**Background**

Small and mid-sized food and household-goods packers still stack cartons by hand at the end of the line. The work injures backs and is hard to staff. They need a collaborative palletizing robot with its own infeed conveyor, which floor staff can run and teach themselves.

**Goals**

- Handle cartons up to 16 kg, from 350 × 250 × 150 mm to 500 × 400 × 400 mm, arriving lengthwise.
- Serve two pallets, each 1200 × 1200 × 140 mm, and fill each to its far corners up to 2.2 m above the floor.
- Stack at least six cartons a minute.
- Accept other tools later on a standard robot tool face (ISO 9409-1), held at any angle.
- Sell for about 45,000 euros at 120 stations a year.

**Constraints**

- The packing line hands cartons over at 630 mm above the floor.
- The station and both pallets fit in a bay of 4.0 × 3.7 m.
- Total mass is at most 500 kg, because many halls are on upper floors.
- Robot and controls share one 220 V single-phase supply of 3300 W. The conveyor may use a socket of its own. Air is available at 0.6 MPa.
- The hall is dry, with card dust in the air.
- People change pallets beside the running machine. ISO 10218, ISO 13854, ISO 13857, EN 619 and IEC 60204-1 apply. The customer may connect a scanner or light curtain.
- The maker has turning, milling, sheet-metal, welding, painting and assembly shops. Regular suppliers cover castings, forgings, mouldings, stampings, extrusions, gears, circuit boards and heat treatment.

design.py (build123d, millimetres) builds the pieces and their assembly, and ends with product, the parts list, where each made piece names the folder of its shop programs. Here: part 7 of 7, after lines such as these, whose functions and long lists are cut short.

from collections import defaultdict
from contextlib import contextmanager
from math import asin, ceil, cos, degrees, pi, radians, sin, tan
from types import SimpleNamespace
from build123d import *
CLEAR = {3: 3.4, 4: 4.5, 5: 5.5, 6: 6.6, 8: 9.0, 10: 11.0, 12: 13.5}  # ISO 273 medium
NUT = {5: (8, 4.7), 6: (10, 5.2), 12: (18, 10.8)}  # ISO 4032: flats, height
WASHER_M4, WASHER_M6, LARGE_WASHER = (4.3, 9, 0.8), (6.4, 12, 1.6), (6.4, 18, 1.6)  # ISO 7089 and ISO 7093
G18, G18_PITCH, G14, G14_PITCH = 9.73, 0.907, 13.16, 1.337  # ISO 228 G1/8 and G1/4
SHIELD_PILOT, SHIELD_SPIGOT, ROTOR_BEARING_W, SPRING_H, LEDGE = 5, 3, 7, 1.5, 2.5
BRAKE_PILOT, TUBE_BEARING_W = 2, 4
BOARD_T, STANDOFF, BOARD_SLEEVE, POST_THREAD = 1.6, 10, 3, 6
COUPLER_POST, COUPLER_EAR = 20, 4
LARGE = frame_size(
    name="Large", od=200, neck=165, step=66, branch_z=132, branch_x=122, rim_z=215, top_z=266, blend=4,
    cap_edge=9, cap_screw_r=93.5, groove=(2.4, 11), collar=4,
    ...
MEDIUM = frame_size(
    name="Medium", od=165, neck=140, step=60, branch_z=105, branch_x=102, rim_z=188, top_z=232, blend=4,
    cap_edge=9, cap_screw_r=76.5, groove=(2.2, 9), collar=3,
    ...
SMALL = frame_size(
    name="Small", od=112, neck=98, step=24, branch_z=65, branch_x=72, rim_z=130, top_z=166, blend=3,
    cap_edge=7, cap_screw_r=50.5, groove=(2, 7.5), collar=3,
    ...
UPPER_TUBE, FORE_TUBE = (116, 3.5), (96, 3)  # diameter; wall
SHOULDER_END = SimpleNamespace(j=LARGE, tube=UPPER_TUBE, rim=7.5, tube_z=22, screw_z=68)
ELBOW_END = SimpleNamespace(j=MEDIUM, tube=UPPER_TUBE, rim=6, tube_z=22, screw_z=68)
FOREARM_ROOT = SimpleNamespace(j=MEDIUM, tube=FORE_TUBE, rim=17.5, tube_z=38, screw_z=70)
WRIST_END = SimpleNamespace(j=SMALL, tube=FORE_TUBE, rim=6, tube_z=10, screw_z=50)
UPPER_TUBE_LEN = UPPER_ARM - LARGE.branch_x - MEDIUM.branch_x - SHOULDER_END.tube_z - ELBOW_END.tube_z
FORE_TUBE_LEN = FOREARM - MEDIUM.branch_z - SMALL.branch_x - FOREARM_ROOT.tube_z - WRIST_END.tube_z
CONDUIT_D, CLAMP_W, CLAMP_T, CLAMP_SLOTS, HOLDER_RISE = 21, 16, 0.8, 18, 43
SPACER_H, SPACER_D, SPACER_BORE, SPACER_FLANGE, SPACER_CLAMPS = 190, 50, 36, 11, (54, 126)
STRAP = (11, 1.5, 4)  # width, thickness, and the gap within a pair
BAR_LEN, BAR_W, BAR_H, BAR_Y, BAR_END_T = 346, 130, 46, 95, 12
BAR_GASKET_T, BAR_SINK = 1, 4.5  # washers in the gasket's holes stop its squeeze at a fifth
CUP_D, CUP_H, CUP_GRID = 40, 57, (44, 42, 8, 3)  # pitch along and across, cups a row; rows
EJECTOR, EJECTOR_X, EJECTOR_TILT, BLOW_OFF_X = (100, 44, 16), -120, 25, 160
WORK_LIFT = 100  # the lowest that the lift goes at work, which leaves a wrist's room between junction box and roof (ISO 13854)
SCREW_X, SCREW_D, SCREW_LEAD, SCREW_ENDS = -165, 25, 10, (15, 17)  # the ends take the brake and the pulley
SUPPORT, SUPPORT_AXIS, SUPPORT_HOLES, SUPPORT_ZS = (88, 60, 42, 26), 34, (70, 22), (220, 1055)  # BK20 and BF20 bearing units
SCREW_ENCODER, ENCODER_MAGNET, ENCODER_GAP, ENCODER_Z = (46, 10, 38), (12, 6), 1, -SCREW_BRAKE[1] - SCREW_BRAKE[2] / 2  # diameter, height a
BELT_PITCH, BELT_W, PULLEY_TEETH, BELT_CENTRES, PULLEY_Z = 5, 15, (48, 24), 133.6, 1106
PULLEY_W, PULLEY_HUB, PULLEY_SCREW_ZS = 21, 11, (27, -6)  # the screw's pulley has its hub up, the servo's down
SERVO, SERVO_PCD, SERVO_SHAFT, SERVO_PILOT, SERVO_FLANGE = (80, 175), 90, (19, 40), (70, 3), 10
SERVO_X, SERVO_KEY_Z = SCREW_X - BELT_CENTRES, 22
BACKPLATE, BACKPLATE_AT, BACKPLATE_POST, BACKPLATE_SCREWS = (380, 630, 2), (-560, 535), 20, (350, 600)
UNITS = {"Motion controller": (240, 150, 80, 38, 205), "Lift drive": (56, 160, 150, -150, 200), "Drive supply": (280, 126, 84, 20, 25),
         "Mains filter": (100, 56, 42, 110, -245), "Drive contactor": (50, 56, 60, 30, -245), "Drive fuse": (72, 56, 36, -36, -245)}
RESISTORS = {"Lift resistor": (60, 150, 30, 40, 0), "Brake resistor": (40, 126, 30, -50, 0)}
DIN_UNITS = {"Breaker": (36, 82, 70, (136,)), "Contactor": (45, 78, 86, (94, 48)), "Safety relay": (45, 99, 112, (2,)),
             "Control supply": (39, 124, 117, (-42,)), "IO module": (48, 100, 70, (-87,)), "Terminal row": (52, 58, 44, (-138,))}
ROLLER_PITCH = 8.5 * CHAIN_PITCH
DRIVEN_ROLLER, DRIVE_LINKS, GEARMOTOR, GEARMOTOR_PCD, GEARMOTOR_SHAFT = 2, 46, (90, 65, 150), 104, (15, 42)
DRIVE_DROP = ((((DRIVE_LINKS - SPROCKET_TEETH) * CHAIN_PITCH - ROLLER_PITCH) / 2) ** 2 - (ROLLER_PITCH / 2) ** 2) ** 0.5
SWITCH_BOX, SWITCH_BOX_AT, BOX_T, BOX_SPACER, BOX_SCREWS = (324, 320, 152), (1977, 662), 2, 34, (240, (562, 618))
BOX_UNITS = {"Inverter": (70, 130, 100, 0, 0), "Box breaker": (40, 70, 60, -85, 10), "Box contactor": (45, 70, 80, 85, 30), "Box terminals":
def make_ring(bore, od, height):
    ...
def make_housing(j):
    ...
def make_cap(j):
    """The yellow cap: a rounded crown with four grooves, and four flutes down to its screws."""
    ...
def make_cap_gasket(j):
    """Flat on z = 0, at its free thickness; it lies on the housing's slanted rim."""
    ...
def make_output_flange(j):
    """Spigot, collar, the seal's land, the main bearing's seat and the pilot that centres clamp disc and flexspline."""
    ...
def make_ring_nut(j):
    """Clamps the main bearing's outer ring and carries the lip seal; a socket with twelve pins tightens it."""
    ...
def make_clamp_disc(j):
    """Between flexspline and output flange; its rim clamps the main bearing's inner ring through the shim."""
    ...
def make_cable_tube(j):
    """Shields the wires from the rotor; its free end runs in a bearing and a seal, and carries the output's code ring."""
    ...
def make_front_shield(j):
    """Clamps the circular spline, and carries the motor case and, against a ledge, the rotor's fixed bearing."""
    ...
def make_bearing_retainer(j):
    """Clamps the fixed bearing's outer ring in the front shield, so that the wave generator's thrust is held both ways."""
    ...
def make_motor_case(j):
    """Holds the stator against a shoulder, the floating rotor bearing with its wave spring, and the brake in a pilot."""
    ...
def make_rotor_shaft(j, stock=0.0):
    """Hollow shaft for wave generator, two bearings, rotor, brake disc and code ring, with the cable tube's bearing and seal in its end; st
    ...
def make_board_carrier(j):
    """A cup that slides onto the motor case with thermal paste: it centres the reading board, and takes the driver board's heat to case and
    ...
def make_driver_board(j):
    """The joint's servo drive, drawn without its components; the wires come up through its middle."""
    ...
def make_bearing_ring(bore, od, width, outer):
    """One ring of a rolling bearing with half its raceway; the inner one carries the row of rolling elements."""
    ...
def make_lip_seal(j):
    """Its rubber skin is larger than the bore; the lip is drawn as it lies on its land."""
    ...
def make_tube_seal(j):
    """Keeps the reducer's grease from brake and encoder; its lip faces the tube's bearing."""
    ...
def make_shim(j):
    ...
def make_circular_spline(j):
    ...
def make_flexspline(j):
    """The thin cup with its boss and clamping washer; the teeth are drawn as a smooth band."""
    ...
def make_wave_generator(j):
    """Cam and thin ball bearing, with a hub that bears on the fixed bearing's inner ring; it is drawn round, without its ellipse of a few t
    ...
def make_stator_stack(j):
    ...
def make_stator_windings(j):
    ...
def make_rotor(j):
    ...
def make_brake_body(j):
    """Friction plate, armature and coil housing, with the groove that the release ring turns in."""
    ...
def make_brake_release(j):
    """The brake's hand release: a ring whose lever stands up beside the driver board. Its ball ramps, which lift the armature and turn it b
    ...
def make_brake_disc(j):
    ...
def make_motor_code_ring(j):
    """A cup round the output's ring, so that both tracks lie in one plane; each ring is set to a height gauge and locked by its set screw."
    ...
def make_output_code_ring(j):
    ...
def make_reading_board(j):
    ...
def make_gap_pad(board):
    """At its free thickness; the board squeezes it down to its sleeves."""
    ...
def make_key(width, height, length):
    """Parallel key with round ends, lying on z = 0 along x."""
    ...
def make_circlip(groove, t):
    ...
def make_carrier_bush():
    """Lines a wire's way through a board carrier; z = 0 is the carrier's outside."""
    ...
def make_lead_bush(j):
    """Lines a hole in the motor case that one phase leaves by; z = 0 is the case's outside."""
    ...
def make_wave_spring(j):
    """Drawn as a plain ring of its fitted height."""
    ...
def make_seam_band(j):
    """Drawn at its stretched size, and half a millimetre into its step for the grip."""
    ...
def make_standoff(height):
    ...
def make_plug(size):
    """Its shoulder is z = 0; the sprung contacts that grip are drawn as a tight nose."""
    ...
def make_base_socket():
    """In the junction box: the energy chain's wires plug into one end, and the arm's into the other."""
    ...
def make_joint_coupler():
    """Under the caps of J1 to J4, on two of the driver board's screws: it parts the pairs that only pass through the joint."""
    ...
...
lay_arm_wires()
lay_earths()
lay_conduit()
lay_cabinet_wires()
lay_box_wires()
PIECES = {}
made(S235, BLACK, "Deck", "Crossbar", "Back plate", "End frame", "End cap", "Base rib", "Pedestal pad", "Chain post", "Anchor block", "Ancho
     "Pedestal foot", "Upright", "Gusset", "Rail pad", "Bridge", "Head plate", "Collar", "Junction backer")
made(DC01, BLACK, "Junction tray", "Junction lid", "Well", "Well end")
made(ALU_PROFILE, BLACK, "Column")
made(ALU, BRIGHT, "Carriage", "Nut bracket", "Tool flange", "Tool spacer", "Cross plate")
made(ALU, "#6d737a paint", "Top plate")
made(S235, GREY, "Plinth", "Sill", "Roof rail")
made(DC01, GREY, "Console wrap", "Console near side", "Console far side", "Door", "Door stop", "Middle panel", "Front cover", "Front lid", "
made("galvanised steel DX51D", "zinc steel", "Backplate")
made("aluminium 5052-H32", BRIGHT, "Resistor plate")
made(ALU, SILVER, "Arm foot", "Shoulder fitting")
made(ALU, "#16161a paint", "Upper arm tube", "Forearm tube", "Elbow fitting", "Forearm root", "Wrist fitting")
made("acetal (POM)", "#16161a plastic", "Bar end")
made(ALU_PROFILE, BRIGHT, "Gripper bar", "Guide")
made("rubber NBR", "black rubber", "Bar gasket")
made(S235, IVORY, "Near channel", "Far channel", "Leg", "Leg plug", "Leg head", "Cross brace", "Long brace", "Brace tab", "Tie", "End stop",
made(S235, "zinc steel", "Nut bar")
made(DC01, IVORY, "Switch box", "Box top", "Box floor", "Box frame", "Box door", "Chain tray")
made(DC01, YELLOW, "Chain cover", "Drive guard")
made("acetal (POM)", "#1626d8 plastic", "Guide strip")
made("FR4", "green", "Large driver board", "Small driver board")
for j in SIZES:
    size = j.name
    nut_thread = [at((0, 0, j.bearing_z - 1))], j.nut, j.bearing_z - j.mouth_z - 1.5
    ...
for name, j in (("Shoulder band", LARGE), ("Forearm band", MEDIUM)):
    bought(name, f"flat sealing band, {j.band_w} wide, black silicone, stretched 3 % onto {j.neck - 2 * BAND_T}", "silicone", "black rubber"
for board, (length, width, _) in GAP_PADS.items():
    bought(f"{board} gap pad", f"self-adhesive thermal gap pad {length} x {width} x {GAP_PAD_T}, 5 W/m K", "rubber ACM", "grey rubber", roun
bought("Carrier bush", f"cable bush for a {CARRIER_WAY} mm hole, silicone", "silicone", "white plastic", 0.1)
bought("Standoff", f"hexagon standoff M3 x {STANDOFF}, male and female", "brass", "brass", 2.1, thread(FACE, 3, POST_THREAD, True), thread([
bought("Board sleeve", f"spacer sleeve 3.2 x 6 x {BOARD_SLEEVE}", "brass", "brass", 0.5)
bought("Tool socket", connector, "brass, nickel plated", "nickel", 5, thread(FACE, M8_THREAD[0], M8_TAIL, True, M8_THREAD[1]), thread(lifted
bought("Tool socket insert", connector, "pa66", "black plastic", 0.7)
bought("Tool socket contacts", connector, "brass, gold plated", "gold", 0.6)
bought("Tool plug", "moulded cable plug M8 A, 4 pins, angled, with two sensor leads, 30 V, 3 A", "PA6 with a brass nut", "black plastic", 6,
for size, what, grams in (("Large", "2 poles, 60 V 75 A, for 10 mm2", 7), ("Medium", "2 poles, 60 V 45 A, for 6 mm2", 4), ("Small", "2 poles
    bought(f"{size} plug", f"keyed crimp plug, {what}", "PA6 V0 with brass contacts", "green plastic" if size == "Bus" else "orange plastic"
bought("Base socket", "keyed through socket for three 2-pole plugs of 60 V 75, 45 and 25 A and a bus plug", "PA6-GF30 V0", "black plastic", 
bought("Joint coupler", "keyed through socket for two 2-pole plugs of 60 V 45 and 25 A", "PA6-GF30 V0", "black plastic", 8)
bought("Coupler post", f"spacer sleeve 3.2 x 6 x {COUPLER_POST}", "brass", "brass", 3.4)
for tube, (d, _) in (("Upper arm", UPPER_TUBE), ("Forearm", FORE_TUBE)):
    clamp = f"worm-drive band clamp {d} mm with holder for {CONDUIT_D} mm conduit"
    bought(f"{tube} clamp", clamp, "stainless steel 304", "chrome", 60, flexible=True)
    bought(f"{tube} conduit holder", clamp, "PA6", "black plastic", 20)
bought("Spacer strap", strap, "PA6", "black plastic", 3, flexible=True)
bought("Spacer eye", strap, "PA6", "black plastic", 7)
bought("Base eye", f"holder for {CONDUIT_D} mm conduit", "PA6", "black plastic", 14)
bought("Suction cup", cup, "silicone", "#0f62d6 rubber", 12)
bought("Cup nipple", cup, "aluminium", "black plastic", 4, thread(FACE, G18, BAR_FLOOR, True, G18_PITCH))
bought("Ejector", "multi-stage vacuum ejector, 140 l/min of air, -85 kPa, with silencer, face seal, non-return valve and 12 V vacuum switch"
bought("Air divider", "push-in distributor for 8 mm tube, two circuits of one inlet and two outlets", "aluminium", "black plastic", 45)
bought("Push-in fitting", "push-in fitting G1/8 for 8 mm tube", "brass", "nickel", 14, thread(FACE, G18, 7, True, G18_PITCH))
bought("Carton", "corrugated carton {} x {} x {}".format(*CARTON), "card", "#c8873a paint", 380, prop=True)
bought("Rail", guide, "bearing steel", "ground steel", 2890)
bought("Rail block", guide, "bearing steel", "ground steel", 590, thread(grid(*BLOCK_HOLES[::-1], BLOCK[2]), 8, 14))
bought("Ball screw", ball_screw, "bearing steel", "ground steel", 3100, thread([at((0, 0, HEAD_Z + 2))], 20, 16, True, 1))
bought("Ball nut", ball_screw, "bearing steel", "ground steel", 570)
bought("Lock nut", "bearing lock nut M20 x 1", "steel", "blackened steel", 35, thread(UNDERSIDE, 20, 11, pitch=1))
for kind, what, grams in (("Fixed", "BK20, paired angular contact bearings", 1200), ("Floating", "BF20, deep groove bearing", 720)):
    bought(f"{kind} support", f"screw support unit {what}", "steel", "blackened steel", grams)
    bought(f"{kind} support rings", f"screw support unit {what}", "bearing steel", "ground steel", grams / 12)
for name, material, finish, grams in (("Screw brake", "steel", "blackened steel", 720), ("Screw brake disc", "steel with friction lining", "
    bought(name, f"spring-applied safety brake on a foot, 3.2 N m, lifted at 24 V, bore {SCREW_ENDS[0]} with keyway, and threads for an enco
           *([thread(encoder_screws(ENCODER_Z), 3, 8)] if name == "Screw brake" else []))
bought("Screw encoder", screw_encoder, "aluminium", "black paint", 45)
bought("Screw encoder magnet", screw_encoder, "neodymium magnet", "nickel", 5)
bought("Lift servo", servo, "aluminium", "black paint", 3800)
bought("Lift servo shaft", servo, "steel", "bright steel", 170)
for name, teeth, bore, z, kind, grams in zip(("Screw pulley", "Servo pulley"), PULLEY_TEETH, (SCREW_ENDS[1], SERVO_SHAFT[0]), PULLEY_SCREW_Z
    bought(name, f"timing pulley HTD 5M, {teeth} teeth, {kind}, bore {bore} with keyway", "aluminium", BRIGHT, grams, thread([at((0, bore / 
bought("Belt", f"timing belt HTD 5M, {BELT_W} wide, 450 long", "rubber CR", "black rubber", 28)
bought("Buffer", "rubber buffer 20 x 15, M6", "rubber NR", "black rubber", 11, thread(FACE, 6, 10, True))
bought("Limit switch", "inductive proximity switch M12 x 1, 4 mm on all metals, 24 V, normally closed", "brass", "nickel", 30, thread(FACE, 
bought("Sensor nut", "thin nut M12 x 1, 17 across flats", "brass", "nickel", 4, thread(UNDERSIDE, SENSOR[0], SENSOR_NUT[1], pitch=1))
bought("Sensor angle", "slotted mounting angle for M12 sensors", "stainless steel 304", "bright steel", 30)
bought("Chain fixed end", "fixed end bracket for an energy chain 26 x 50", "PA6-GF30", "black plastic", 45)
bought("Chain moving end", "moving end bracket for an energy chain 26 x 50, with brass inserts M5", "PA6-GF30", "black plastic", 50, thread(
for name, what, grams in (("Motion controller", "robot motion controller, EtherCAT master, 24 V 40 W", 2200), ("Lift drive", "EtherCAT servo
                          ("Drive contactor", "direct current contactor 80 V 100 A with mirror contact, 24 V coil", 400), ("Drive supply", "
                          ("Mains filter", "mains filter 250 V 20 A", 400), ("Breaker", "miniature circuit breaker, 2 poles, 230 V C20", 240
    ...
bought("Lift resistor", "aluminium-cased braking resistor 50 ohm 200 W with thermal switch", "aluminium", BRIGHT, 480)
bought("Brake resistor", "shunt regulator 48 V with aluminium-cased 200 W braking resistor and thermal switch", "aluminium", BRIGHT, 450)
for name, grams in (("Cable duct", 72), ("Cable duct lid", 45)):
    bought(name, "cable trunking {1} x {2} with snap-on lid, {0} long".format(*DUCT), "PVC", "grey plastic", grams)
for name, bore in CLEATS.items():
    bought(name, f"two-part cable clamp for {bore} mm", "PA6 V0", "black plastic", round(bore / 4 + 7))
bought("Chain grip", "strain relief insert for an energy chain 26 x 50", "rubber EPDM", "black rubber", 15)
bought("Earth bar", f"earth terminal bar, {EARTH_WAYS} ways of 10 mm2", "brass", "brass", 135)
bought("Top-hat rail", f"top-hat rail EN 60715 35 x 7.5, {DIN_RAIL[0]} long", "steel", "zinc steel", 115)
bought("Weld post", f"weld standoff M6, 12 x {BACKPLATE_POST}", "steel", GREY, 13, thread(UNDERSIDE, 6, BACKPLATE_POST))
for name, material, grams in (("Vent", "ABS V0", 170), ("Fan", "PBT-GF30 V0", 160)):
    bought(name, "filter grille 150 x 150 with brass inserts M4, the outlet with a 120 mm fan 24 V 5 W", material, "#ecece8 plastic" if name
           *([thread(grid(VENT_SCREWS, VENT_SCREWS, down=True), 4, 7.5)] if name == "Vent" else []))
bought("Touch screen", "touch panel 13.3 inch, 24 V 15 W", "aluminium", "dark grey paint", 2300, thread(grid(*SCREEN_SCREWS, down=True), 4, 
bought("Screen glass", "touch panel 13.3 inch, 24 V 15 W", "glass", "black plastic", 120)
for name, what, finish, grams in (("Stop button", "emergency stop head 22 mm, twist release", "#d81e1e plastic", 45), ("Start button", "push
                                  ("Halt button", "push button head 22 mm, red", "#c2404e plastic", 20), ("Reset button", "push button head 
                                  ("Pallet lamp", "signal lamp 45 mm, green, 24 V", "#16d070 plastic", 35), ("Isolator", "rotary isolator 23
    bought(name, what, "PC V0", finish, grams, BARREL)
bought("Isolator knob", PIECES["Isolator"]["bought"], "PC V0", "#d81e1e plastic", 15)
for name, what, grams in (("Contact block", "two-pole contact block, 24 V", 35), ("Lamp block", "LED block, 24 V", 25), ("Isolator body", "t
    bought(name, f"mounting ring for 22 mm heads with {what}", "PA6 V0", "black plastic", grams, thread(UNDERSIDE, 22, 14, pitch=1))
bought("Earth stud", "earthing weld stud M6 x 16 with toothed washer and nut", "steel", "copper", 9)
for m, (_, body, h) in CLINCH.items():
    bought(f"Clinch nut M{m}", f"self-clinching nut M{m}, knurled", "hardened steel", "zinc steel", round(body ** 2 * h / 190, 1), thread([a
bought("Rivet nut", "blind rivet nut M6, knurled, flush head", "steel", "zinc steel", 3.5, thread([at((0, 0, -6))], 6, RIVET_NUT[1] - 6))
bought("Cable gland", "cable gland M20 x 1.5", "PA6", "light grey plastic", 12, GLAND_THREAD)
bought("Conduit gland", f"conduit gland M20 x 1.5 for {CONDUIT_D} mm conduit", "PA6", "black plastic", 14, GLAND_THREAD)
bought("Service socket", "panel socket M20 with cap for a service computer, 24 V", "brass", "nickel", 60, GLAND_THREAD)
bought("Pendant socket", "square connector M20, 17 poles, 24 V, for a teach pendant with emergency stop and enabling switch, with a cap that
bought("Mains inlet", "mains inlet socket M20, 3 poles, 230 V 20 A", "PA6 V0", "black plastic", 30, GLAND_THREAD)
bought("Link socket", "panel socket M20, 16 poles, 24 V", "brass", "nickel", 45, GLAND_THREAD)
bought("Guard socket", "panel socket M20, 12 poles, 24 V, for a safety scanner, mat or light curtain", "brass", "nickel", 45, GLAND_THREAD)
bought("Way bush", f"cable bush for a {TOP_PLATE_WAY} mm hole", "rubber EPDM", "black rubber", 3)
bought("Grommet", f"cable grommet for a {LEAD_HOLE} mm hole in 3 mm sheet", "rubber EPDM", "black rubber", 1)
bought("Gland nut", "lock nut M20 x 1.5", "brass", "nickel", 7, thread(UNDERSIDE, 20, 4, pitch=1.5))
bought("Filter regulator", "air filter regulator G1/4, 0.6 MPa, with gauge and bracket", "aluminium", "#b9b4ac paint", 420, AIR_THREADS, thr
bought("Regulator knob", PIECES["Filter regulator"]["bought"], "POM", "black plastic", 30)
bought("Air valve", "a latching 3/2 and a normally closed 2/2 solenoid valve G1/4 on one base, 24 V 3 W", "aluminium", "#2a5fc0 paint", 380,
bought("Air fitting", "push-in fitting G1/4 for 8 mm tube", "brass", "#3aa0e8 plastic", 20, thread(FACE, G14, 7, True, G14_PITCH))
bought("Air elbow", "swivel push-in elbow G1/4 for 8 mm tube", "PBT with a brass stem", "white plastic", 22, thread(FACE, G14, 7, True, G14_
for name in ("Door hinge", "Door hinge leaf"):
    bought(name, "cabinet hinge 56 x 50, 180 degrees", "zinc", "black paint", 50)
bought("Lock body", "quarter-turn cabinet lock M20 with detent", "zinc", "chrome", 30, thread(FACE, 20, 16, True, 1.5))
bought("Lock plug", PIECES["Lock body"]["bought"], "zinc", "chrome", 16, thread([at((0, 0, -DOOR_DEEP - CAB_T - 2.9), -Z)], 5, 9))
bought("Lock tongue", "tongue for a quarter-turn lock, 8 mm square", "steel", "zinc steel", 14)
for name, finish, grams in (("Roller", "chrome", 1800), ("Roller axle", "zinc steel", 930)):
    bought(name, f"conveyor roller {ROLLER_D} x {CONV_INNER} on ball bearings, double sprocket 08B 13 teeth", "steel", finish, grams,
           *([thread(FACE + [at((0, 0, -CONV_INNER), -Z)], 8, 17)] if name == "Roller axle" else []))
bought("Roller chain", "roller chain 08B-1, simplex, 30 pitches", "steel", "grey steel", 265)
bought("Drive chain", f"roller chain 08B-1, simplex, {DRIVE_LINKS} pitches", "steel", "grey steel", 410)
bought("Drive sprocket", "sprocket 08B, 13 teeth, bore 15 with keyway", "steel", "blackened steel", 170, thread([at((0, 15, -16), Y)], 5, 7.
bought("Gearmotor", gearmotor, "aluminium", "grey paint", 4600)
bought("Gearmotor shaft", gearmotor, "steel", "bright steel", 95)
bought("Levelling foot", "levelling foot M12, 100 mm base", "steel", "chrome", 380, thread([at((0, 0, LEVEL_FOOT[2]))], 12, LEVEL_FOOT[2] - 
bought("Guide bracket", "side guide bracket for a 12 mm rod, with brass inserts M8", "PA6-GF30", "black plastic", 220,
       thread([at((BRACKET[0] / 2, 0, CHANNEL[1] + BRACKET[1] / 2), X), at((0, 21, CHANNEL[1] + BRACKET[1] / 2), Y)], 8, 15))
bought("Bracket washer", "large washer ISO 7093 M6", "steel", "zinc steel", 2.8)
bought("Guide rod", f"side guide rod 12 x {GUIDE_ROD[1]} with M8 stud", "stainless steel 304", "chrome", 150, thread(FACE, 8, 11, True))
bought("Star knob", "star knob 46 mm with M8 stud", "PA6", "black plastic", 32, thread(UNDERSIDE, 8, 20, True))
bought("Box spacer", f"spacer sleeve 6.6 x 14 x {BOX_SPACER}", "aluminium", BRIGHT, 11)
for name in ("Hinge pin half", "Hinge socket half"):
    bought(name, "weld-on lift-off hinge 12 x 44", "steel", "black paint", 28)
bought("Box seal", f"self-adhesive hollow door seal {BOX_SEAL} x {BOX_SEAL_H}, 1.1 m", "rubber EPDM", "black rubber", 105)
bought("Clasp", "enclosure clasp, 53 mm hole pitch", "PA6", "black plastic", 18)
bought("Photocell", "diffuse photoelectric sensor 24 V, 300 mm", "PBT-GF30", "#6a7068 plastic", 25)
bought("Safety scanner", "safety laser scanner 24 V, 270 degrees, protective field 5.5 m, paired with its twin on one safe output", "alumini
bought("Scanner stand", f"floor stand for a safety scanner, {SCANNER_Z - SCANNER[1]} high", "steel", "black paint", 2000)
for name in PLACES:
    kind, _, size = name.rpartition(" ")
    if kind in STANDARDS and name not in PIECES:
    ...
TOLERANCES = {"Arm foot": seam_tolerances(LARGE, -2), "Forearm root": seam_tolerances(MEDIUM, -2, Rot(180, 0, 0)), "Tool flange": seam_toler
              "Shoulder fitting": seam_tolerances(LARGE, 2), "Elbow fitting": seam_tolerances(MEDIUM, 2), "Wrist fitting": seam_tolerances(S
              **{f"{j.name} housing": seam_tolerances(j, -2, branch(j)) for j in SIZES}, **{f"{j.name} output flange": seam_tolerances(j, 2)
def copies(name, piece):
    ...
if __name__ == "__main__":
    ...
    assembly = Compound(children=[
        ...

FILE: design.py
        *copies("Buffer", make_buffer()),  # Buffer
        *copies("Rail", make_rail()),  # Rail
        *copies("Cap screw M6x25", make_cap_screw(6, 25)),  # Cap screw M6x25
        *copies("Rail block", make_rail_block()),  # Rail block
        *copies("Ball screw", make_ball_screw()),  # Ball screw
        *copies("Ball nut", make_ball_nut()),  # Ball nut
        *copies("Nut bracket", make_nut_bracket()),  # Nut bracket
        *copies("Floating support", make_screw_support(SUPPORT[3], (0,))),  # Floating support
        *copies("Floating support rings", make_support_bush(SUPPORT[3])),  # Floating support rings
        *copies("Key 5x5x20", make_key(5, 5, 20)),  # Key 5x5x20
        *copies("Screw brake", make_screw_brake()),  # Screw brake
        *copies("Screw brake disc", make_screw_brake_disc()),  # Screw brake disc
        *copies("Screw encoder magnet", make_ring(0, *ENCODER_MAGNET)),  # Screw encoder magnet
        *copies("Screw encoder", make_screw_encoder()),  # Screw encoder
        *copies("Fixed support", make_screw_support(SUPPORT[2], (-SUPPORT_HOLES[1] / 2, SUPPORT_HOLES[1] / 2))),  # Fixed support
        *copies("Fixed support rings", make_support_bush(SUPPORT[2])),  # Fixed support rings
        *copies("Lock nut", make_nut(20, 27, 11)),  # Lock nut
        *copies("Cap screw M8x60", make_cap_screw(8, 60)),  # Cap screw M8x60
        *copies("Lift servo", make_servo_body()),  # Lift servo
        *copies("Lift servo shaft", make_keyed_shaft(*SERVO_SHAFT, SERVO_KEY_Z, 25)),  # Lift servo shaft
        *copies("Key 6x6x25", make_key(6, 6, 25)),  # Key 6x6x25
        *copies("Servo pulley", make_pulley(PULLEY_TEETH[1], SERVO_SHAFT[0], PULLEY_SCREW_ZS[1], True)),  # Servo pulley
        *copies("Set screw M5x6", make_set_screw(5, 6)),  # Set screw M5x6
        *copies("Washer M6", make_ring(*WASHER_M6)),  # Washer M6
        *copies("Cap screw M6x30", make_cap_screw(6, 30)),  # Cap screw M6x30
        *copies("Nut M6", make_nut(6, *NUT[6])),  # Nut M6
        *copies("Key 5x5x25", make_key(5, 5, 25)),  # Key 5x5x25
        *copies("Screw pulley", make_pulley(PULLEY_TEETH[0], SCREW_ENDS[1], PULLEY_SCREW_ZS[0], False)),  # Screw pulley
        *copies("Belt", make_belt()),  # Belt
        *copies("Column", make_column()),  # Column
        *copies("Carriage", make_carriage()),  # Carriage
        *copies("Cap screw M8x25", make_cap_screw(8, 25)),  # Cap screw M8x25
        *copies("Cap screw M8x30", make_cap_screw(8, 30)),  # Cap screw M8x30
        *copies("Cap screw M8x100", make_cap_screw(8, 100)),  # Cap screw M8x100
        *copies("Plinth", make_plinth()),  # Plinth
        *copies("Sill", make_sill()),  # Sill
        *copies("Cap screw M6x12", make_cap_screw(6, 12)),  # Cap screw M6x12
        *copies("Chain fixed end", make_chain_end(False)),  # Chain fixed end
        *copies("Chain grip", make_chain_grip()),  # Chain grip
        *copies("Cable duct", make_duct()),  # Cable duct
        *copies("Cable duct lid", make_duct_lid()),  # Cable duct lid
        *copies("Mains cleat", make_cleat("Mains cleat")),  # Mains cleat
        *copies("Harness cleat", make_cleat("Harness cleat")),  # Harness cleat
        *copies("Arm cleat", make_cleat("Arm cleat")),  # Arm cleat
        *copies("Cap screw M5x10", make_cap_screw(5, 10)),  # Cap screw M5x10
        *copies("Console wrap", make_console_wrap()),  # Console wrap
        *copies("Console near side", make_console_side(-1)),  # Console near side
        *copies("Console far side", make_console_side(1)),  # Console far side
        *copies("Roof rail", make_roof_rail()),  # Roof rail
        *copies("Door stop", make_door_stop()),  # Door stop
        *copies("Weld post", make_ring(6, 12, BACKPLATE_POST)),  # Weld post
        *copies("Vent", make_vent()),  # Vent
        *copies("Fan", make_fan()),  # Fan
        *copies("Cap screw M4x8", make_cap_screw(4, 8)),  # Cap screw M4x8
        *copies("Touch screen", make_screen()),  # Touch screen
        *copies("Screen glass", make_screen_glass()),  # Screen glass
        *copies("Stop button", make_stop_button()),  # Stop button
        *copies("Contact block", make_contact_block()),  # Contact block
        *copies("Start button", make_push_button()),  # Start button
        *copies("Halt button", make_push_button()),  # Halt button
        *copies("Reset button", make_push_button()),  # Reset button
        *copies("Pallet lamp", make_lamp()),  # Pallet lamp
        *copies("Lamp block", make_contact_block()),  # Lamp block
        *copies("Isolator", make_isolator()),  # Isolator
        *copies("Isolator knob", make_isolator_knob()),  # Isolator knob
        *copies("Isolator body", make_contact_block()),  # Isolator body
        *copies("Backplate", make_backplate()),  # Backplate
        *copies("Clinch nut M4", make_clinch_nut(4)),  # Clinch nut M4
        *copies("Top-hat rail", make_din_rail()),  # Top-hat rail
        *copies("Button screw M4x6", make_button_screw(4, 6)),  # Button screw M4x6
        *copies("Earth bar", make_earth_bar()),  # Earth bar
        *copies("Button screw M4x16", make_button_screw(4, 16)),  # Button screw M4x16
        *copies("Breaker", make_rail_unit(*DIN_UNITS["Breaker"][:3])),  # Breaker
        *copies("Contactor", make_rail_unit(*DIN_UNITS["Contactor"][:3])),  # Contactor
        *copies("Safety relay", make_rail_unit(*DIN_UNITS["Safety relay"][:3])),  # Safety relay
        *copies("Control supply", make_rail_unit(*DIN_UNITS["Control supply"][:3])),  # Control supply
        *copies("IO module", make_rail_unit(*DIN_UNITS["IO module"][:3])),  # IO module
        *copies("Terminal row", make_rail_unit(*DIN_UNITS["Terminal row"][:3])),  # Terminal row
        *copies("Motion controller", make_panel_unit(*UNITS["Motion controller"][:3])),  # Motion controller
        *copies("Lift drive", make_panel_unit(*UNITS["Lift drive"][:3])),  # Lift drive
        *copies("Drive supply", make_panel_unit(*UNITS["Drive supply"][:3])),  # Drive supply
        *copies("Brake resistor", make_panel_unit(*RESISTORS["Brake resistor"][:3])),  # Brake resistor
        *copies("Lift resistor", make_panel_unit(*RESISTORS["Lift resistor"][:3])),  # Lift resistor
        *copies("Resistor plate", make_resistor_plate()),  # Resistor plate
        *copies("Mains filter", make_panel_unit(*UNITS["Mains filter"][:3])),  # Mains filter
        *copies("Drive contactor", make_panel_unit(*UNITS["Drive contactor"][:3])),  # Drive contactor
        *copies("Drive fuse", make_panel_unit(*UNITS["Drive fuse"][:3])),  # Drive fuse
        *copies("Door", make_door()),  # Door
        *copies("Lock body", make_lock_body()),  # Lock body
        *copies("Lock plug", make_lock_plug()),  # Lock plug
        *copies("Gland nut", make_nut(20, 24, 4)),  # Gland nut
        *copies("Door hinge", make_hinge_leaf(-1)),  # Door hinge
        *copies("Door hinge leaf", make_hinge_leaf(1)),  # Door hinge leaf
        *copies("Sunk screw M5x16", make_sunk_screw(5, 16)),  # Sunk screw M5x16
        *copies("Nut M5", make_nut(5, *NUT[5])),  # Nut M5
        *copies("Lock tongue", make_lock_tongue()),  # Lock tongue
        *copies("Button screw M5x8", make_button_screw(5, 8)),  # Button screw M5x8
        *copies("Middle panel", make_middle_panel()),  # Middle panel
        *copies("Front cover", make_front_cover()),  # Front cover
        *copies("Front lid", make_front_lid()),  # Front lid
        *copies("Filter regulator", make_filter_regulator()),  # Filter regulator
        *copies("Regulator knob", make_regulator_knob()),  # Regulator knob
        *copies("Air valve", make_valve()),  # Air valve
        *copies("Air fitting", make_push_in_fitting(G14, 18)),  # Air fitting
        *copies("Air elbow", make_air_elbow()),  # Air elbow
        *copies("Port plate", make_port_plate()),  # Port plate
        *copies("Button screw M5x12", make_button_screw(5, 12)),  # Button screw M5x12
        *copies("Service socket", make_gland(0, 38)),  # Service socket
        *copies("Cable gland", make_gland(11, 22)),  # Cable gland
        *copies("Mains inlet", make_gland(0, 24)),  # Mains inlet
        *copies("Link socket", make_gland(0, 22)),  # Link socket
        *copies("Guard socket", make_gland(0, 22)),  # Guard socket
        *copies("Well", make_well()),  # Well
        *copies("Well end", make_well_end()),  # Well end
        *copies("Collar", make_collar()),  # Collar
        *copies("Top plate", make_top_plate()),  # Top plate
        *copies("Cap screw M10x40", make_cap_screw(10, 40)),  # Cap screw M10x40
        *copies("Base eye", make_base_eye()),  # Base eye
        *copies("Cap screw M5x12", make_cap_screw(5, 12)),  # Cap screw M5x12

        *copies("Junction tray", make_junction_tray()),  # Junction tray
        *copies("Junction backer", make_junction_backer()),  # Junction backer
        *copies("Chain moving end", make_chain_end(True)),  # Chain moving end
        *copies("Cap screw M5x16", make_cap_screw(5, 16)),  # Cap screw M5x16
        *copies("Way bush", make_way_bush()),  # Way bush
        *copies("Conduit gland", make_gland(17, 26)),  # Conduit gland
        *copies("Pendant socket", make_pendant_socket()),  # Pendant socket
        *copies("Base socket", make_base_socket()),  # Base socket
        *copies("Large plug", make_plug("Large")),  # Large plug
        *copies("Medium plug", make_plug("Medium")),  # Medium plug
        *copies("Small plug", make_plug("Small")),  # Small plug
        *copies("Bus plug", make_plug("Bus")),  # Bus plug
        *copies("Joint coupler", make_joint_coupler()),  # Joint coupler
        *copies("Coupler post", make_ring(3.2, 6, COUPLER_POST)),  # Coupler post
        *copies("Cap screw M3x40", make_cap_screw(3, 40)),  # Cap screw M3x40
        *copies("Bright screw M4x6", make_button_screw(4, 6)),  # Bright screw M4x6
        *copies("Dowel 8x20", make_dowel(8, 20)),  # Dowel 8x20
        *copies("Arm foot", make_arm_foot()),  # Arm foot
        *copies("Dowel 6x12", make_dowel(6, 12)),  # Dowel 6x12
        *copies("Large housing", make_housing(LARGE)),  # Large housing
        *copies("Large main bearing outer ring", make_bearing_ring(*LARGE.bearing, True)),  # Large main bearing outer ring
        *copies("Large main bearing inner ring", make_bearing_ring(*LARGE.bearing, False)),  # Large main bearing inner ring
        *copies("Large ring nut", make_ring_nut(LARGE)),  # Large ring nut
        *copies("Large lip seal", make_lip_seal(LARGE)),  # Large lip seal
        *copies("Large output flange", make_output_flange(LARGE)),  # Large output flange
        *copies("Large shim", make_shim(LARGE)),  # Large shim
        *copies("Large clamp disc", make_clamp_disc(LARGE)),  # Large clamp disc
        *copies("Large flexspline", make_flexspline(LARGE)),  # Large flexspline
        *copies("Cap screw M12x35", make_cap_screw(12, 35)),  # Cap screw M12x35
        *copies("Large cable tube", make_cable_tube(LARGE)),  # Large cable tube
        *copies("Large circular spline", make_circular_spline(LARGE)),  # Large circular spline
        *copies("Large rotor shaft", make_rotor_shaft(LARGE)),  # Large rotor shaft
        *copies("Large rotor", make_rotor(LARGE)),  # Large rotor
        *copies("Large rotor bearing outer ring", make_bearing_ring(*LARGE.rotor_bearing, ROTOR_BEARING_W, True)),  # Large rotor bearing outer ring
        *copies("Large rotor bearing inner ring", make_bearing_ring(*LARGE.rotor_bearing, ROTOR_BEARING_W, False)),  # Large rotor bearing inner ring
        *copies("Key 6x4x16", make_key(6, 4, 16)),  # Key 6x4x16
        *copies("Large front shield", make_front_shield(LARGE)),  # Large front shield
        *copies("Large bearing retainer", make_bearing_retainer(LARGE)),  # Large bearing retainer
        *copies("Button screw M3x8", make_button_screw(3, 8)),  # Button screw M3x8
        *copies("Large wave generator", make_wave_generator(LARGE)),  # Large wave generator
        *copies("Large circlip", make_circlip(*LARGE.clip)),  # Large circlip
        *copies("Cap screw M8x40", make_cap_screw(8, 40)),  # Cap screw M8x40
        *copies("Large wave spring", make_wave_spring(LARGE)),  # Large wave spring
        *copies("Large motor case", make_motor_case(LARGE)),  # Large motor case
        *copies("Large stator", make_stator_stack(LARGE)),  # Large stator
        *copies("Large windings", make_stator_windings(LARGE)),  # Large windings
        *copies("Large lead bush", make_lead_bush(LARGE)),  # Large lead bush
        *copies("Cap screw M4x12", make_cap_screw(4, 12)),  # Cap screw M4x12
        *copies("Large brake", make_brake_body(LARGE)),  # Large brake
        *copies("Large brake disc", make_brake_disc(LARGE)),  # Large brake disc
        *copies("Large brake release", make_brake_release(LARGE)),  # Large brake release
        *copies("Cap screw M4x30", make_cap_screw(4, 30)),  # Cap screw M4x30
        *copies("Large tube bearing outer ring", make_bearing_ring(LARGE.tube_d, LARGE.tube_seal[0], TUBE_BEARING_W, True)),  # Large tube bearing outer ring
        *copies("Large tube bearing inner ring", make_bearing_ring(LARGE.tube_d, LARGE.tube_seal[0], TUBE_BEARING_W, False)),  # Large tube bearing inner ring
        *copies("Large tube seal", make_tube_seal(LARGE)),  # Large tube seal
        *copies("Large motor code ring", make_motor_code_ring(LARGE)),  # Large motor code ring
        *copies("Set screw M3x6", make_set_screw(3, 6)),  # Set screw M3x6
        *copies("Large output code ring", make_output_code_ring(LARGE)),  # Large output code ring
        *copies("Set screw M3x4", make_set_screw(3, 4)),  # Set screw M3x4
        *copies("Standoff", make_standoff(STANDOFF)),  # Standoff
        *copies("Large reading board", make_reading_board(LARGE)),  # Large reading board
        *copies("Large board carrier", make_board_carrier(LARGE)),  # Large board carrier
        *copies("Carrier bush", make_carrier_bush()),  # Carrier bush
        *copies("Large gap pad", make_gap_pad("Large")),  # Large gap pad
        *copies("Board sleeve", make_ring(3.2, 6, BOARD_SLEEVE)),  # Board sleeve
        *copies("Large driver board", make_driver_board(LARGE)),  # Large driver board
        *copies("Cap screw M3x16", make_cap_screw(3, 16)),  # Cap screw M3x16
        *copies("Sunk screw M6x20", make_sunk_screw(6, 20)),  # Sunk screw M6x20
        *copies("Large seam band", make_seam_band(LARGE)),  # Large seam band
        *copies("Shoulder band", make_seam_band(LARGE)),  # Shoulder band
        *copies("Junction lid", make_junction_lid()),  # Junction lid
        *copies("Upper arm tube", make_link_tube(SHOULDER_END, ELBOW_END, UPPER_TUBE_LEN)),  # Upper arm tube
        *copies("Shoulder fitting", make_tube_fitting(SHOULDER_END)),  # Shoulder fitting
        *copies("Elbow fitting", make_tube_fitting(ELBOW_END)),  # Elbow fitting
        *copies("Sunk screw M4x10", make_sunk_screw(4, 10)),  # Sunk screw M4x10
        *copies("Medium housing", make_housing(MEDIUM)),  # Medium housing
        *copies("Medium main bearing outer ring", make_bearing_ring(*MEDIUM.bearing, True)),  # Medium main bearing outer ring
        *copies("Medium main bearing inner ring", make_bearing_ring(*MEDIUM.bearing, False)),  # Medium main bearing inner ring
        *copies("Medium ring nut", make_ring_nut(MEDIUM)),  # Medium ring nut
        *copies("Medium lip seal", make_lip_seal(MEDIUM)),  # Medium lip seal
        *copies("Medium output flange", make_output_flange(MEDIUM)),  # Medium output flange
        *copies("Medium shim", make_shim(MEDIUM)),  # Medium shim
        *copies("Medium clamp disc", make_clamp_disc(MEDIUM)),  # Medium clamp disc
        *copies("Medium flexspline", make_flexspline(MEDIUM)),  # Medium flexspline
        *copies("Cap screw M10x30", make_cap_screw(10, 30)),  # Cap screw M10x30
        *copies("Medium cable tube", make_cable_tube(MEDIUM)),  # Medium cable tube
        *copies("Medium circular spline", make_circular_spline(MEDIUM)),  # Medium circular spline
        *copies("Medium rotor shaft", make_rotor_shaft(MEDIUM)),  # Medium rotor shaft
        *copies("Medium rotor", make_rotor(MEDIUM)),  # Medium rotor
        *copies("Medium rotor bearing outer ring", make_bearing_ring(*MEDIUM.rotor_bearing, ROTOR_BEARING_W, True)),  # Medium rotor bearing outer ring
        *copies("Medium rotor bearing inner ring", make_bearing_ring(*MEDIUM.rotor_bearing, ROTOR_BEARING_W, False)),  # Medium rotor bearing inner ring
        *copies("Key 5x3x14", make_key(5, 3, 14)),  # Key 5x3x14
        *copies("Medium front shield", make_front_shield(MEDIUM)),  # Medium front shield
        *copies("Medium bearing retainer", make_bearing_retainer(MEDIUM)),  # Medium bearing retainer
        *copies("Medium wave generator", make_wave_generator(MEDIUM)),  # Medium wave generator
        *copies("Medium circlip", make_circlip(*MEDIUM.clip)),  # Medium circlip
        *copies("Cap screw M6x35", make_cap_screw(6, 35)),  # Cap screw M6x35
        *copies("Medium wave spring", make_wave_spring(MEDIUM)),  # Medium wave spring
        *copies("Medium motor case", make_motor_case(MEDIUM)),  # Medium motor case
        *copies("Medium stator", make_stator_stack(MEDIUM)),  # Medium stator
        *copies("Medium windings", make_stator_windings(MEDIUM)),  # Medium windings
        *copies("Medium lead bush", make_lead_bush(MEDIUM)),  # Medium lead bush
        *copies("Medium brake", make_brake_body(MEDIUM)),  # Medium brake
        *copies("Medium brake disc", make_brake_disc(MEDIUM)),  # Medium brake disc
        *copies("Medium brake release", make_brake_release(MEDIUM)),  # Medium brake release
        *copies("Cap screw M4x25", make_cap_screw(4, 25)),  # Cap screw M4x25
        *copies("Medium tube bearing outer ring", make_bearing_ring(MEDIUM.tube_d, MEDIUM.tube_seal[0], TUBE_BEARING_W, True)),  # Medium tube bearing outer ring
        *copies("Medium tube bearing inner ring", make_bearing_ring(MEDIUM.tube_d, MEDIUM.tube_seal[0], TUBE_BEARING_W, False)),  # Medium tube bearing inner ring
        *copies("Medium tube seal", make_tube_seal(MEDIUM)),  # Medium tube seal
        *copies("Medium motor code ring", make_motor_code_ring(MEDIUM)),  # Medium motor code ring
        *copies("Medium output code ring", make_output_code_ring(MEDIUM)),  # Medium output code ring
        *copies("Medium reading board", make_reading_board(MEDIUM)),  # Medium reading board
        *copies("Medium board carrier", make_board_carrier(MEDIUM)),  # Medium board carrier
        *copies("Medium seam band", make_seam_band(MEDIUM)),  # Medium seam band
        *copies("Forearm tube", make_link_tube(FOREARM_ROOT, WRIST_END, FORE_TUBE_LEN)),  # Forearm tube
        *copies("Forearm root", make_forearm_root()),  # Forearm root
        *copies("Wrist fitting", make_tube_fitting(WRIST_END)),  # Wrist fitting
        *copies("Forearm band", make_seam_band(MEDIUM)),  # Forearm band
        *copies("Small housing", make_housing(SMALL)),  # Small housing
        *copies("Dowel 4x10", make_dowel(4, 10)),  # Dowel 4x10
        *copies("Small main bearing outer ring", make_bearing_ring(*SMALL.bearing, True)),  # Small main bearing outer ring
        *copies("Small main bearing inner ring", make_bearing_ring(*SMALL.bearing, False)),  # Small main bearing inner ring
        *copies("Small ring nut", make_ring_nut(SMALL)),  # Small ring nut
        *copies("Small lip seal", make_lip_seal(SMALL)),  # Small lip seal
        *copies("Small output flange", make_output_flange(SMALL)),  # Small output flange
        *copies("Small shim", make_shim(SMALL)),  # Small shim
        *copies("Small clamp disc", make_clamp_disc(SMALL)),  # Small clamp disc
        *copies("Small flexspline", make_flexspline(SMALL)),  # Small flexspline
        *copies("Cap screw M6x20", make_cap_screw(6, 20)),  # Cap screw M6x20
        *copies("Small cable tube", make_cable_tube(SMALL)),  # Small cable tube
        *copies("Small circular spline", make_circular_spline(SMALL)),  # Small circular spline
        *copies("Small rotor shaft", make_rotor_shaft(SMALL)),  # Small rotor shaft
        *copies("Small rotor", make_rotor(SMALL)),  # Small rotor
        *copies("Small rotor bearing outer ring", make_bearing_ring(*SMALL.rotor_bearing, ROTOR_BEARING_W, True)),  # Small rotor bearing outer ring
        *copies("Small rotor bearing inner ring", make_bearing_ring(*SMALL.rotor_bearing, ROTOR_BEARING_W, False)),  # Small rotor bearing inner ring
        *copies("Key 3x3x8", make_key(3, 3, 8)),  # Key 3x3x8
        *copies("Small front shield", make_front_shield(SMALL)),  # Small front shield
        *copies("Small bearing retainer", make_bearing_retainer(SMALL)),  # Small bearing retainer
        *copies("Small wave generator", make_wave_generator(SMALL)),  # Small wave generator
        *copies("Small circlip", make_circlip(*SMALL.clip)),  # Small circlip
        *copies("Small wave spring", make_wave_spring(SMALL)),  # Small wave spring
        *copies("Small motor case", make_motor_case(SMALL)),  # Small motor case
        *copies("Small stator", make_stator_stack(SMALL)),  # Small stator
        *copies("Small windings", make_stator_windings(SMALL)),  # Small windings
        *copies("Small lead bush", make_lead_bush(SMALL)),  # Small lead bush
        *copies("Cap screw M3x8", make_cap_screw(3, 8)),  # Cap screw M3x8
        *copies("Small brake", make_brake_body(SMALL)),  # Small brake
        *copies("Small brake disc", make_brake_disc(SMALL)),  # Small brake disc
        *copies("Small brake release", make_brake_release(SMALL)),  # Small brake release
        *copies("Small tube bearing outer ring", make_bearing_ring(SMALL.tube_d, SMALL.tube_seal[0], TUBE_BEARING_W, True)),  # Small tube bearing outer ring
        *copies("Small tube bearing inner ring", make_bearing_ring(SMALL.tube_d, SMALL.tube_seal[0], TUBE_BEARING_W, False)),  # Small tube bearing inner ring
        *copies("Small tube seal", make_tube_seal(SMALL)),  # Small tube seal
        *copies("Small motor code ring", make_motor_code_ring(SMALL)),  # Small motor code ring
        *copies("Small output code ring", make_output_code_ring(SMALL)),  # Small output code ring
        *copies("Small reading board", make_reading_board(SMALL)),  # Small reading board
        *copies("Small board carrier", make_board_carrier(SMALL)),  # Small board carrier
        *copies("Small gap pad", make_gap_pad("Small")),  # Small gap pad
        *copies("Small driver board", make_driver_board(SMALL)),  # Small driver board
        *copies("Sunk screw M4x16", make_sunk_screw(4, 16)),  # Sunk screw M4x16
        *copies("Small seam band", make_seam_band(SMALL)),  # Small seam band
        *copies("Tool flange", make_tool_flange()),  # Tool flange
        *copies("Tool socket", make_tool_socket()),  # Tool socket
        *copies("Tool socket insert", make_tool_socket_insert()),  # Tool socket insert
        *copies("Tool socket contacts", make_tool_socket_contacts()),  # Tool socket contacts
        *copies("Tool plug", make_tool_plug()),  # Tool plug
        *copies("Large cap gasket", make_cap_gasket(LARGE)),  # Large cap gasket
        *copies("Large cap", make_cap(LARGE)),  # Large cap
        *copies("Cap screw M3x12", make_cap_screw(3, 12)),  # Cap screw M3x12
        *copies("Medium cap gasket", make_cap_gasket(MEDIUM)),  # Medium cap gasket
        *copies("Medium cap", make_cap(MEDIUM)),  # Medium cap
        *copies("Small cap gasket", make_cap_gasket(SMALL)),  # Small cap gasket
        *copies("Small cap", make_cap(SMALL)),  # Small cap
        *copies("Upper arm clamp", make_band_clamp(UPPER_TUBE[0])),  # Upper arm clamp
        *copies("Upper arm conduit holder", make_conduit_holder(UPPER_TUBE[0], HOLDER_RISE)),  # Upper arm conduit holder
        *copies("Forearm clamp", make_band_clamp(FORE_TUBE[0])),  # Forearm clamp
        *copies("Forearm conduit holder", make_conduit_holder(FORE_TUBE[0], HOLDER_RISE)),  # Forearm conduit holder
        *copies("Dowel 6x16", make_dowel(6, 16)),  # Dowel 6x16
        *copies("Tool spacer", make_tool_spacer()),  # Tool spacer
        *copies("Cross plate", make_cross_plate()),  # Cross plate
        *copies("Gripper bar", make_gripper_bar()),  # Gripper bar
        *copies("Bar gasket", make_bar_end(BAR_GASKET_T)),  # Bar gasket
        *copies("Washer M4", make_ring(*WASHER_M4)),  # Washer M4
        *copies("Bar end", make_bar_end(BAR_END_T, BAR_SINK)),  # Bar end
        *copies("Cap screw M4x16", make_cap_screw(4, 16)),  # Cap screw M4x16
        *copies("Cup nipple", make_cup_nipple()),  # Cup nipple
        *copies("Suction cup", make_suction_cup()),  # Suction cup
        *copies("Ejector", make_ejector()),  # Ejector
        *copies("Cap screw M4x20", make_cap_screw(4, 20)),  # Cap screw M4x20
        *copies("Push-in fitting", make_push_in_fitting(G18, 14)),  # Push-in fitting
        *copies("Air divider", make_air_divider()),  # Air divider
        *copies("Spacer strap", make_ring(SPACER_D, SPACER_D + 2 * STRAP[1], STRAP[0])),  # Spacer strap
        *copies("Spacer eye", make_spacer_eye()),  # Spacer eye
        *copies("Cross brace", make_cross_brace()),  # Cross brace
        *copies("Leg", make_leg()),  # Leg
        *copies("Leg plug", make_leg_plug()),  # Leg plug
        *copies("Leg head", make_leg_head()),  # Leg head
        *copies("Rivet nut", make_rivet_nut()),  # Rivet nut
        *copies("Long brace", make_long_brace()),  # Long brace
        *copies("Brace tab", make_brace_tab()),  # Brace tab
        *copies("Levelling foot", make_levelling_foot()),  # Levelling foot
        *copies("Nut M12", make_nut(12, *NUT[12])),  # Nut M12
        *copies("Near channel", make_side_channel(-1)),  # Near channel
        *copies("Cover block", make_cover_block()),  # Cover block
        *copies("Chain tray", make_chain_tray()),  # Chain tray
        *copies("Grommet", make_grommet()),  # Grommet
        *copies("Far channel", make_side_channel(1)),  # Far channel
        *copies("Cap screw M6x10", make_cap_screw(6, 10)),  # Cap screw M6x10
        *copies("Tie", make_tie()),  # Tie
        *copies("End stop", make_end_stop()),  # End stop
        *copies("Nip guard", make_nip_guard()),  # Nip guard
        *copies("Cap screw M5x8", make_cap_screw(5, 8)),  # Cap screw M5x8
        *copies("Roller", make_roller()),  # Roller
        *copies("Roller axle", make_roller_axle()),  # Roller axle
        *copies("Cap screw M8x16", make_cap_screw(8, 16)),  # Cap screw M8x16
        *copies("Motor mount", make_motor_mount()),  # Motor mount
        *copies("Gearmotor", make_gearmotor()),  # Gearmotor
        *copies("Gearmotor shaft", make_keyed_shaft(*GEARMOTOR_SHAFT, SPROCKET_Z - 10, 20)),  # Gearmotor shaft
        *copies("Nut bar", make_nut_bar()),  # Nut bar
        *copies("Cap screw M6x80", make_cap_screw(6, 80)),  # Cap screw M6x80
        *copies("Drive sprocket", make_drive_sprocket()),  # Drive sprocket
        *copies("Roller chain", make_chain((0, 0), (ROLLER_PITCH, 0))),  # Roller chain
        *copies("Drive chain", make_chain((0, 0), (ROLLER_PITCH, 0), (ROLLER_PITCH / 2, -DRIVE_DROP))),  # Drive chain
        *copies("Drive guard", make_guard()),  # Drive guard
        *copies("Button screw M4x8", make_button_screw(4, 8)),  # Button screw M4x8
        *copies("Chain cover", make_chain_cover()),  # Chain cover
        *copies("Photocell", make_photocell()),  # Photocell
        *copies("Cap screw M4x40", make_cap_screw(4, 40)),  # Cap screw M4x40
        *copies("Guide bracket", make_guide_bracket()),  # Guide bracket
        *copies("Bracket washer", make_ring(*LARGE_WASHER)),  # Bracket washer
        *copies("Cap screw M6x65", make_cap_screw(6, 65)),  # Cap screw M6x65
        *copies("Guide", make_guide()),  # Guide
        *copies("Guide strip", make_guide_strip()),  # Guide strip
        *copies("Guide rod", make_guide_rod()),  # Guide rod
        *copies("Star knob", make_star_knob()),  # Star knob
        *copies("Box spacer", make_ring(CLEAR[6], 14, BOX_SPACER)),  # Box spacer
        *copies("Switch box", make_switch_box()),  # Switch box
        *copies("Clinch nut M3", make_clinch_nut(3)),  # Clinch nut M3
        *copies("Box frame", make_box_frame()),  # Box frame
        *copies("Box floor", make_box_floor()),  # Box floor
        *copies("Box top", make_box_top()),  # Box top
        *copies("Hinge pin half", make_weld_hinge(False)),  # Hinge pin half
        *copies("Inverter", make_panel_unit(*BOX_UNITS["Inverter"][:3])),  # Inverter
        *copies("Box breaker", make_panel_unit(*BOX_UNITS["Box breaker"][:3])),  # Box breaker
        *copies("Box contactor", make_panel_unit(*BOX_UNITS["Box contactor"][:3])),  # Box contactor
        *copies("Box terminals", make_panel_unit(*BOX_UNITS["Box terminals"][:3])),  # Box terminals
        *copies("Cap screw M6x45", make_cap_screw(6, 45)),  # Cap screw M6x45
        *copies("Box door", make_box_door()),  # Box door
        *copies("Hinge socket half", make_weld_hinge(True)),  # Hinge socket half
        *copies("Box seal", make_box_seal()),  # Box seal
        *copies("Clasp", make_clasp()),  # Clasp
        *copies("Scanner stand", make_scanner_stand()),  # Scanner stand
        *copies("Safety scanner", make_scanner()),  # Safety scanner
        *copies("Carton", make_carton()),  # Carton
    ])

    # Supplies: 220 V single phase, 15 A, comes through the inlet, isolator, breaker and filter. It feeds the 24 V 10 A control supply directly,
    # and the 48 V 62 A drive supply and the lift's 1 kW drive through two contactors in series. The controller holds their sum to 3300 W.
    # 48 V runs through the drive contactor to the shunt regulator, which burns the arm's braking energy, and to three fused red and black pairs in the energy chain and the hollow shafts:
    # 63 A on 10 mm2 for J1 and J2, 32 A on 6 mm2 for J3 and J4, 20 A on 2.5 mm2 for J5 and J6, all with silicone insulation. The green bus pair goes from board to board.
    # The inlet's earth pin has its own lead to the earth bar; from there one lead each goes to the seven studs, the filter, the drive supply, the lift's drive and its resistor.
    # Every cable passes the carriage in a closed duct, and the mains lead is cleated from the inlet to the isolator. Both ends of the energy chain grip its wires and hoses.
    # The chain's wires end at the base socket in the junction box, where the arm's cleated tail plugs in; the pairs that pass through J1 to J4 part again at the coupler under each cap.
    # Each joint's board drives its own motor (three black leads of 6, 4 and 1.5 mm2; 50, 25 and 11 A at rated torque, 70, 51 and 24 A at peak), lifts its brake (blue lead) and reads both code rings (grey ribbon).
    # Without power, a joint is freed by taking its cap off and holding the red lever of its brake over; the links beyond J2 and J3 are propped first. The brake closes when the lever is let go.
    # J6's board also gives 12 V to the tool socket, and reads both vacuum switches there.
    # The lift drive feeds the servo and both brakes (orange), reads the encoders of servo and screw (green) and both limit switches, and burns the 210 W of lowering in the lift resistor.
    # When the two encoders disagree, as with a broken belt, it drops both brakes.
    # At work its safely limited position keeps the lift at WORK_LIFT or higher, and the arm reaches down; from there it goes down only to park, at a safely limited 10 mm/s while the start button is held.
    # 24 V feeds controller, screen, fan, lift drive, safety relay and the input and output module, which serves buttons, lamps, the air valves and the conveyor's signals.
    # The conveyor's box has a 220 V inlet, an isolator, a breaker, a contactor and an inverter for the gearmotor. Its link carries 24 V, the stop loop and the relay's output (yellow), and the signals (blue):
    # The safety relay has two channels each for the console's stop, the box's stop, the pendant's stop and its enabling switch (yellow lead in the energy chain), and the paired scanners,
    # or a mat or curtain, at the guard socket; its sixth input takes the resistors' thermal switches. While teaching, or with no guard plugged in, the controller holds the tool to 250 mm/s.
    # It does the same from when the guard reports someone until the guard is clear and the reset button is pressed.
    # The console's reset button lies within the scanners' fields, so one outside them is still to be added, and so is a safe monitor of the arm's speed.
    # At a stop the relay at once has the controller brake all axes, and opens the box's contactor and the inverter's safe torque off;
    # after 0.5 s it opens the drive contactor, both mains contactors and the lift's safe torque off, and all brakes close. The box's button also breaks its contactor's coil directly. The suction valve stays as it is.
    # The mains cords, the shop's air line, the scanners' leads and the lead between the two link sockets are laid at the site and not drawn; mains and signal cables are drawn as one sheath with all their cores
    product = {
        "name": "Collaborative palletizing arm on a lift column, with infeed conveyor",
        "yearly": 120,
        "pieces": PIECES,
        "bodies": BODIES,
        "joins": JOINS,
        "joints": JOINTS,
        "stops": STOPS,
        "couples": COUPLES,
        "drives": DRIVES,
        "tools": [{"on": "Tool flange-1", "at": rounded((GRIPPER * Pos(0, 0, -CUP_H)).position), "payload_kg": 16}],
        "cables": CABLES,
        "tolerances": TOLERANCES,
        "order": ORDERS[0],
        "show": [{"move": {"lift": 290}, "seconds": 2.1},
                 {"move": {"J1": -75, "J2": -8, "J3": -6, "J5": -14, "J6": -180, "conveyor": 360}, "seconds": 1.4},
                 {"move": {"J4": 25}, "seconds": 0.4},
                 {"move": {"J4": 0, "lift": 180, "J2": 16, "J3": 4, "J5": 20}, "seconds": 0.8},
                 {"move": {"lift": 290, "J2": -8, "J3": -6, "J5": -14}, "seconds": 0.8},
                 {"move": {"J1": 0, "J2": 0, "J3": 0, "J5": 0, "J6": 0, "conveyor": 860}, "seconds": 1.4},
                 {"move": {"lift": WORK_LIFT, "J2": 5.2, "J3": -0.8, "J5": 4.4}, "seconds": 1.4}],
        "spec": {"grams": 300000 + 95000 + 7000, "volts": 220, "watts": 3300,
                 # the way from a cup to its ejector; the 0.85 bar are a vacuum
                 "flows": [{"of": "air", "bar": 0.85, "in": rounded((bar * cup_places()[0] * Pos(0, 0, CUP_H - 3)).position), "out": rounded((bar * Pos(EJECTOR_X, 0, BAR_H + 3)).position), "bore": 3.5}
                           for bar in BARS]},
    }
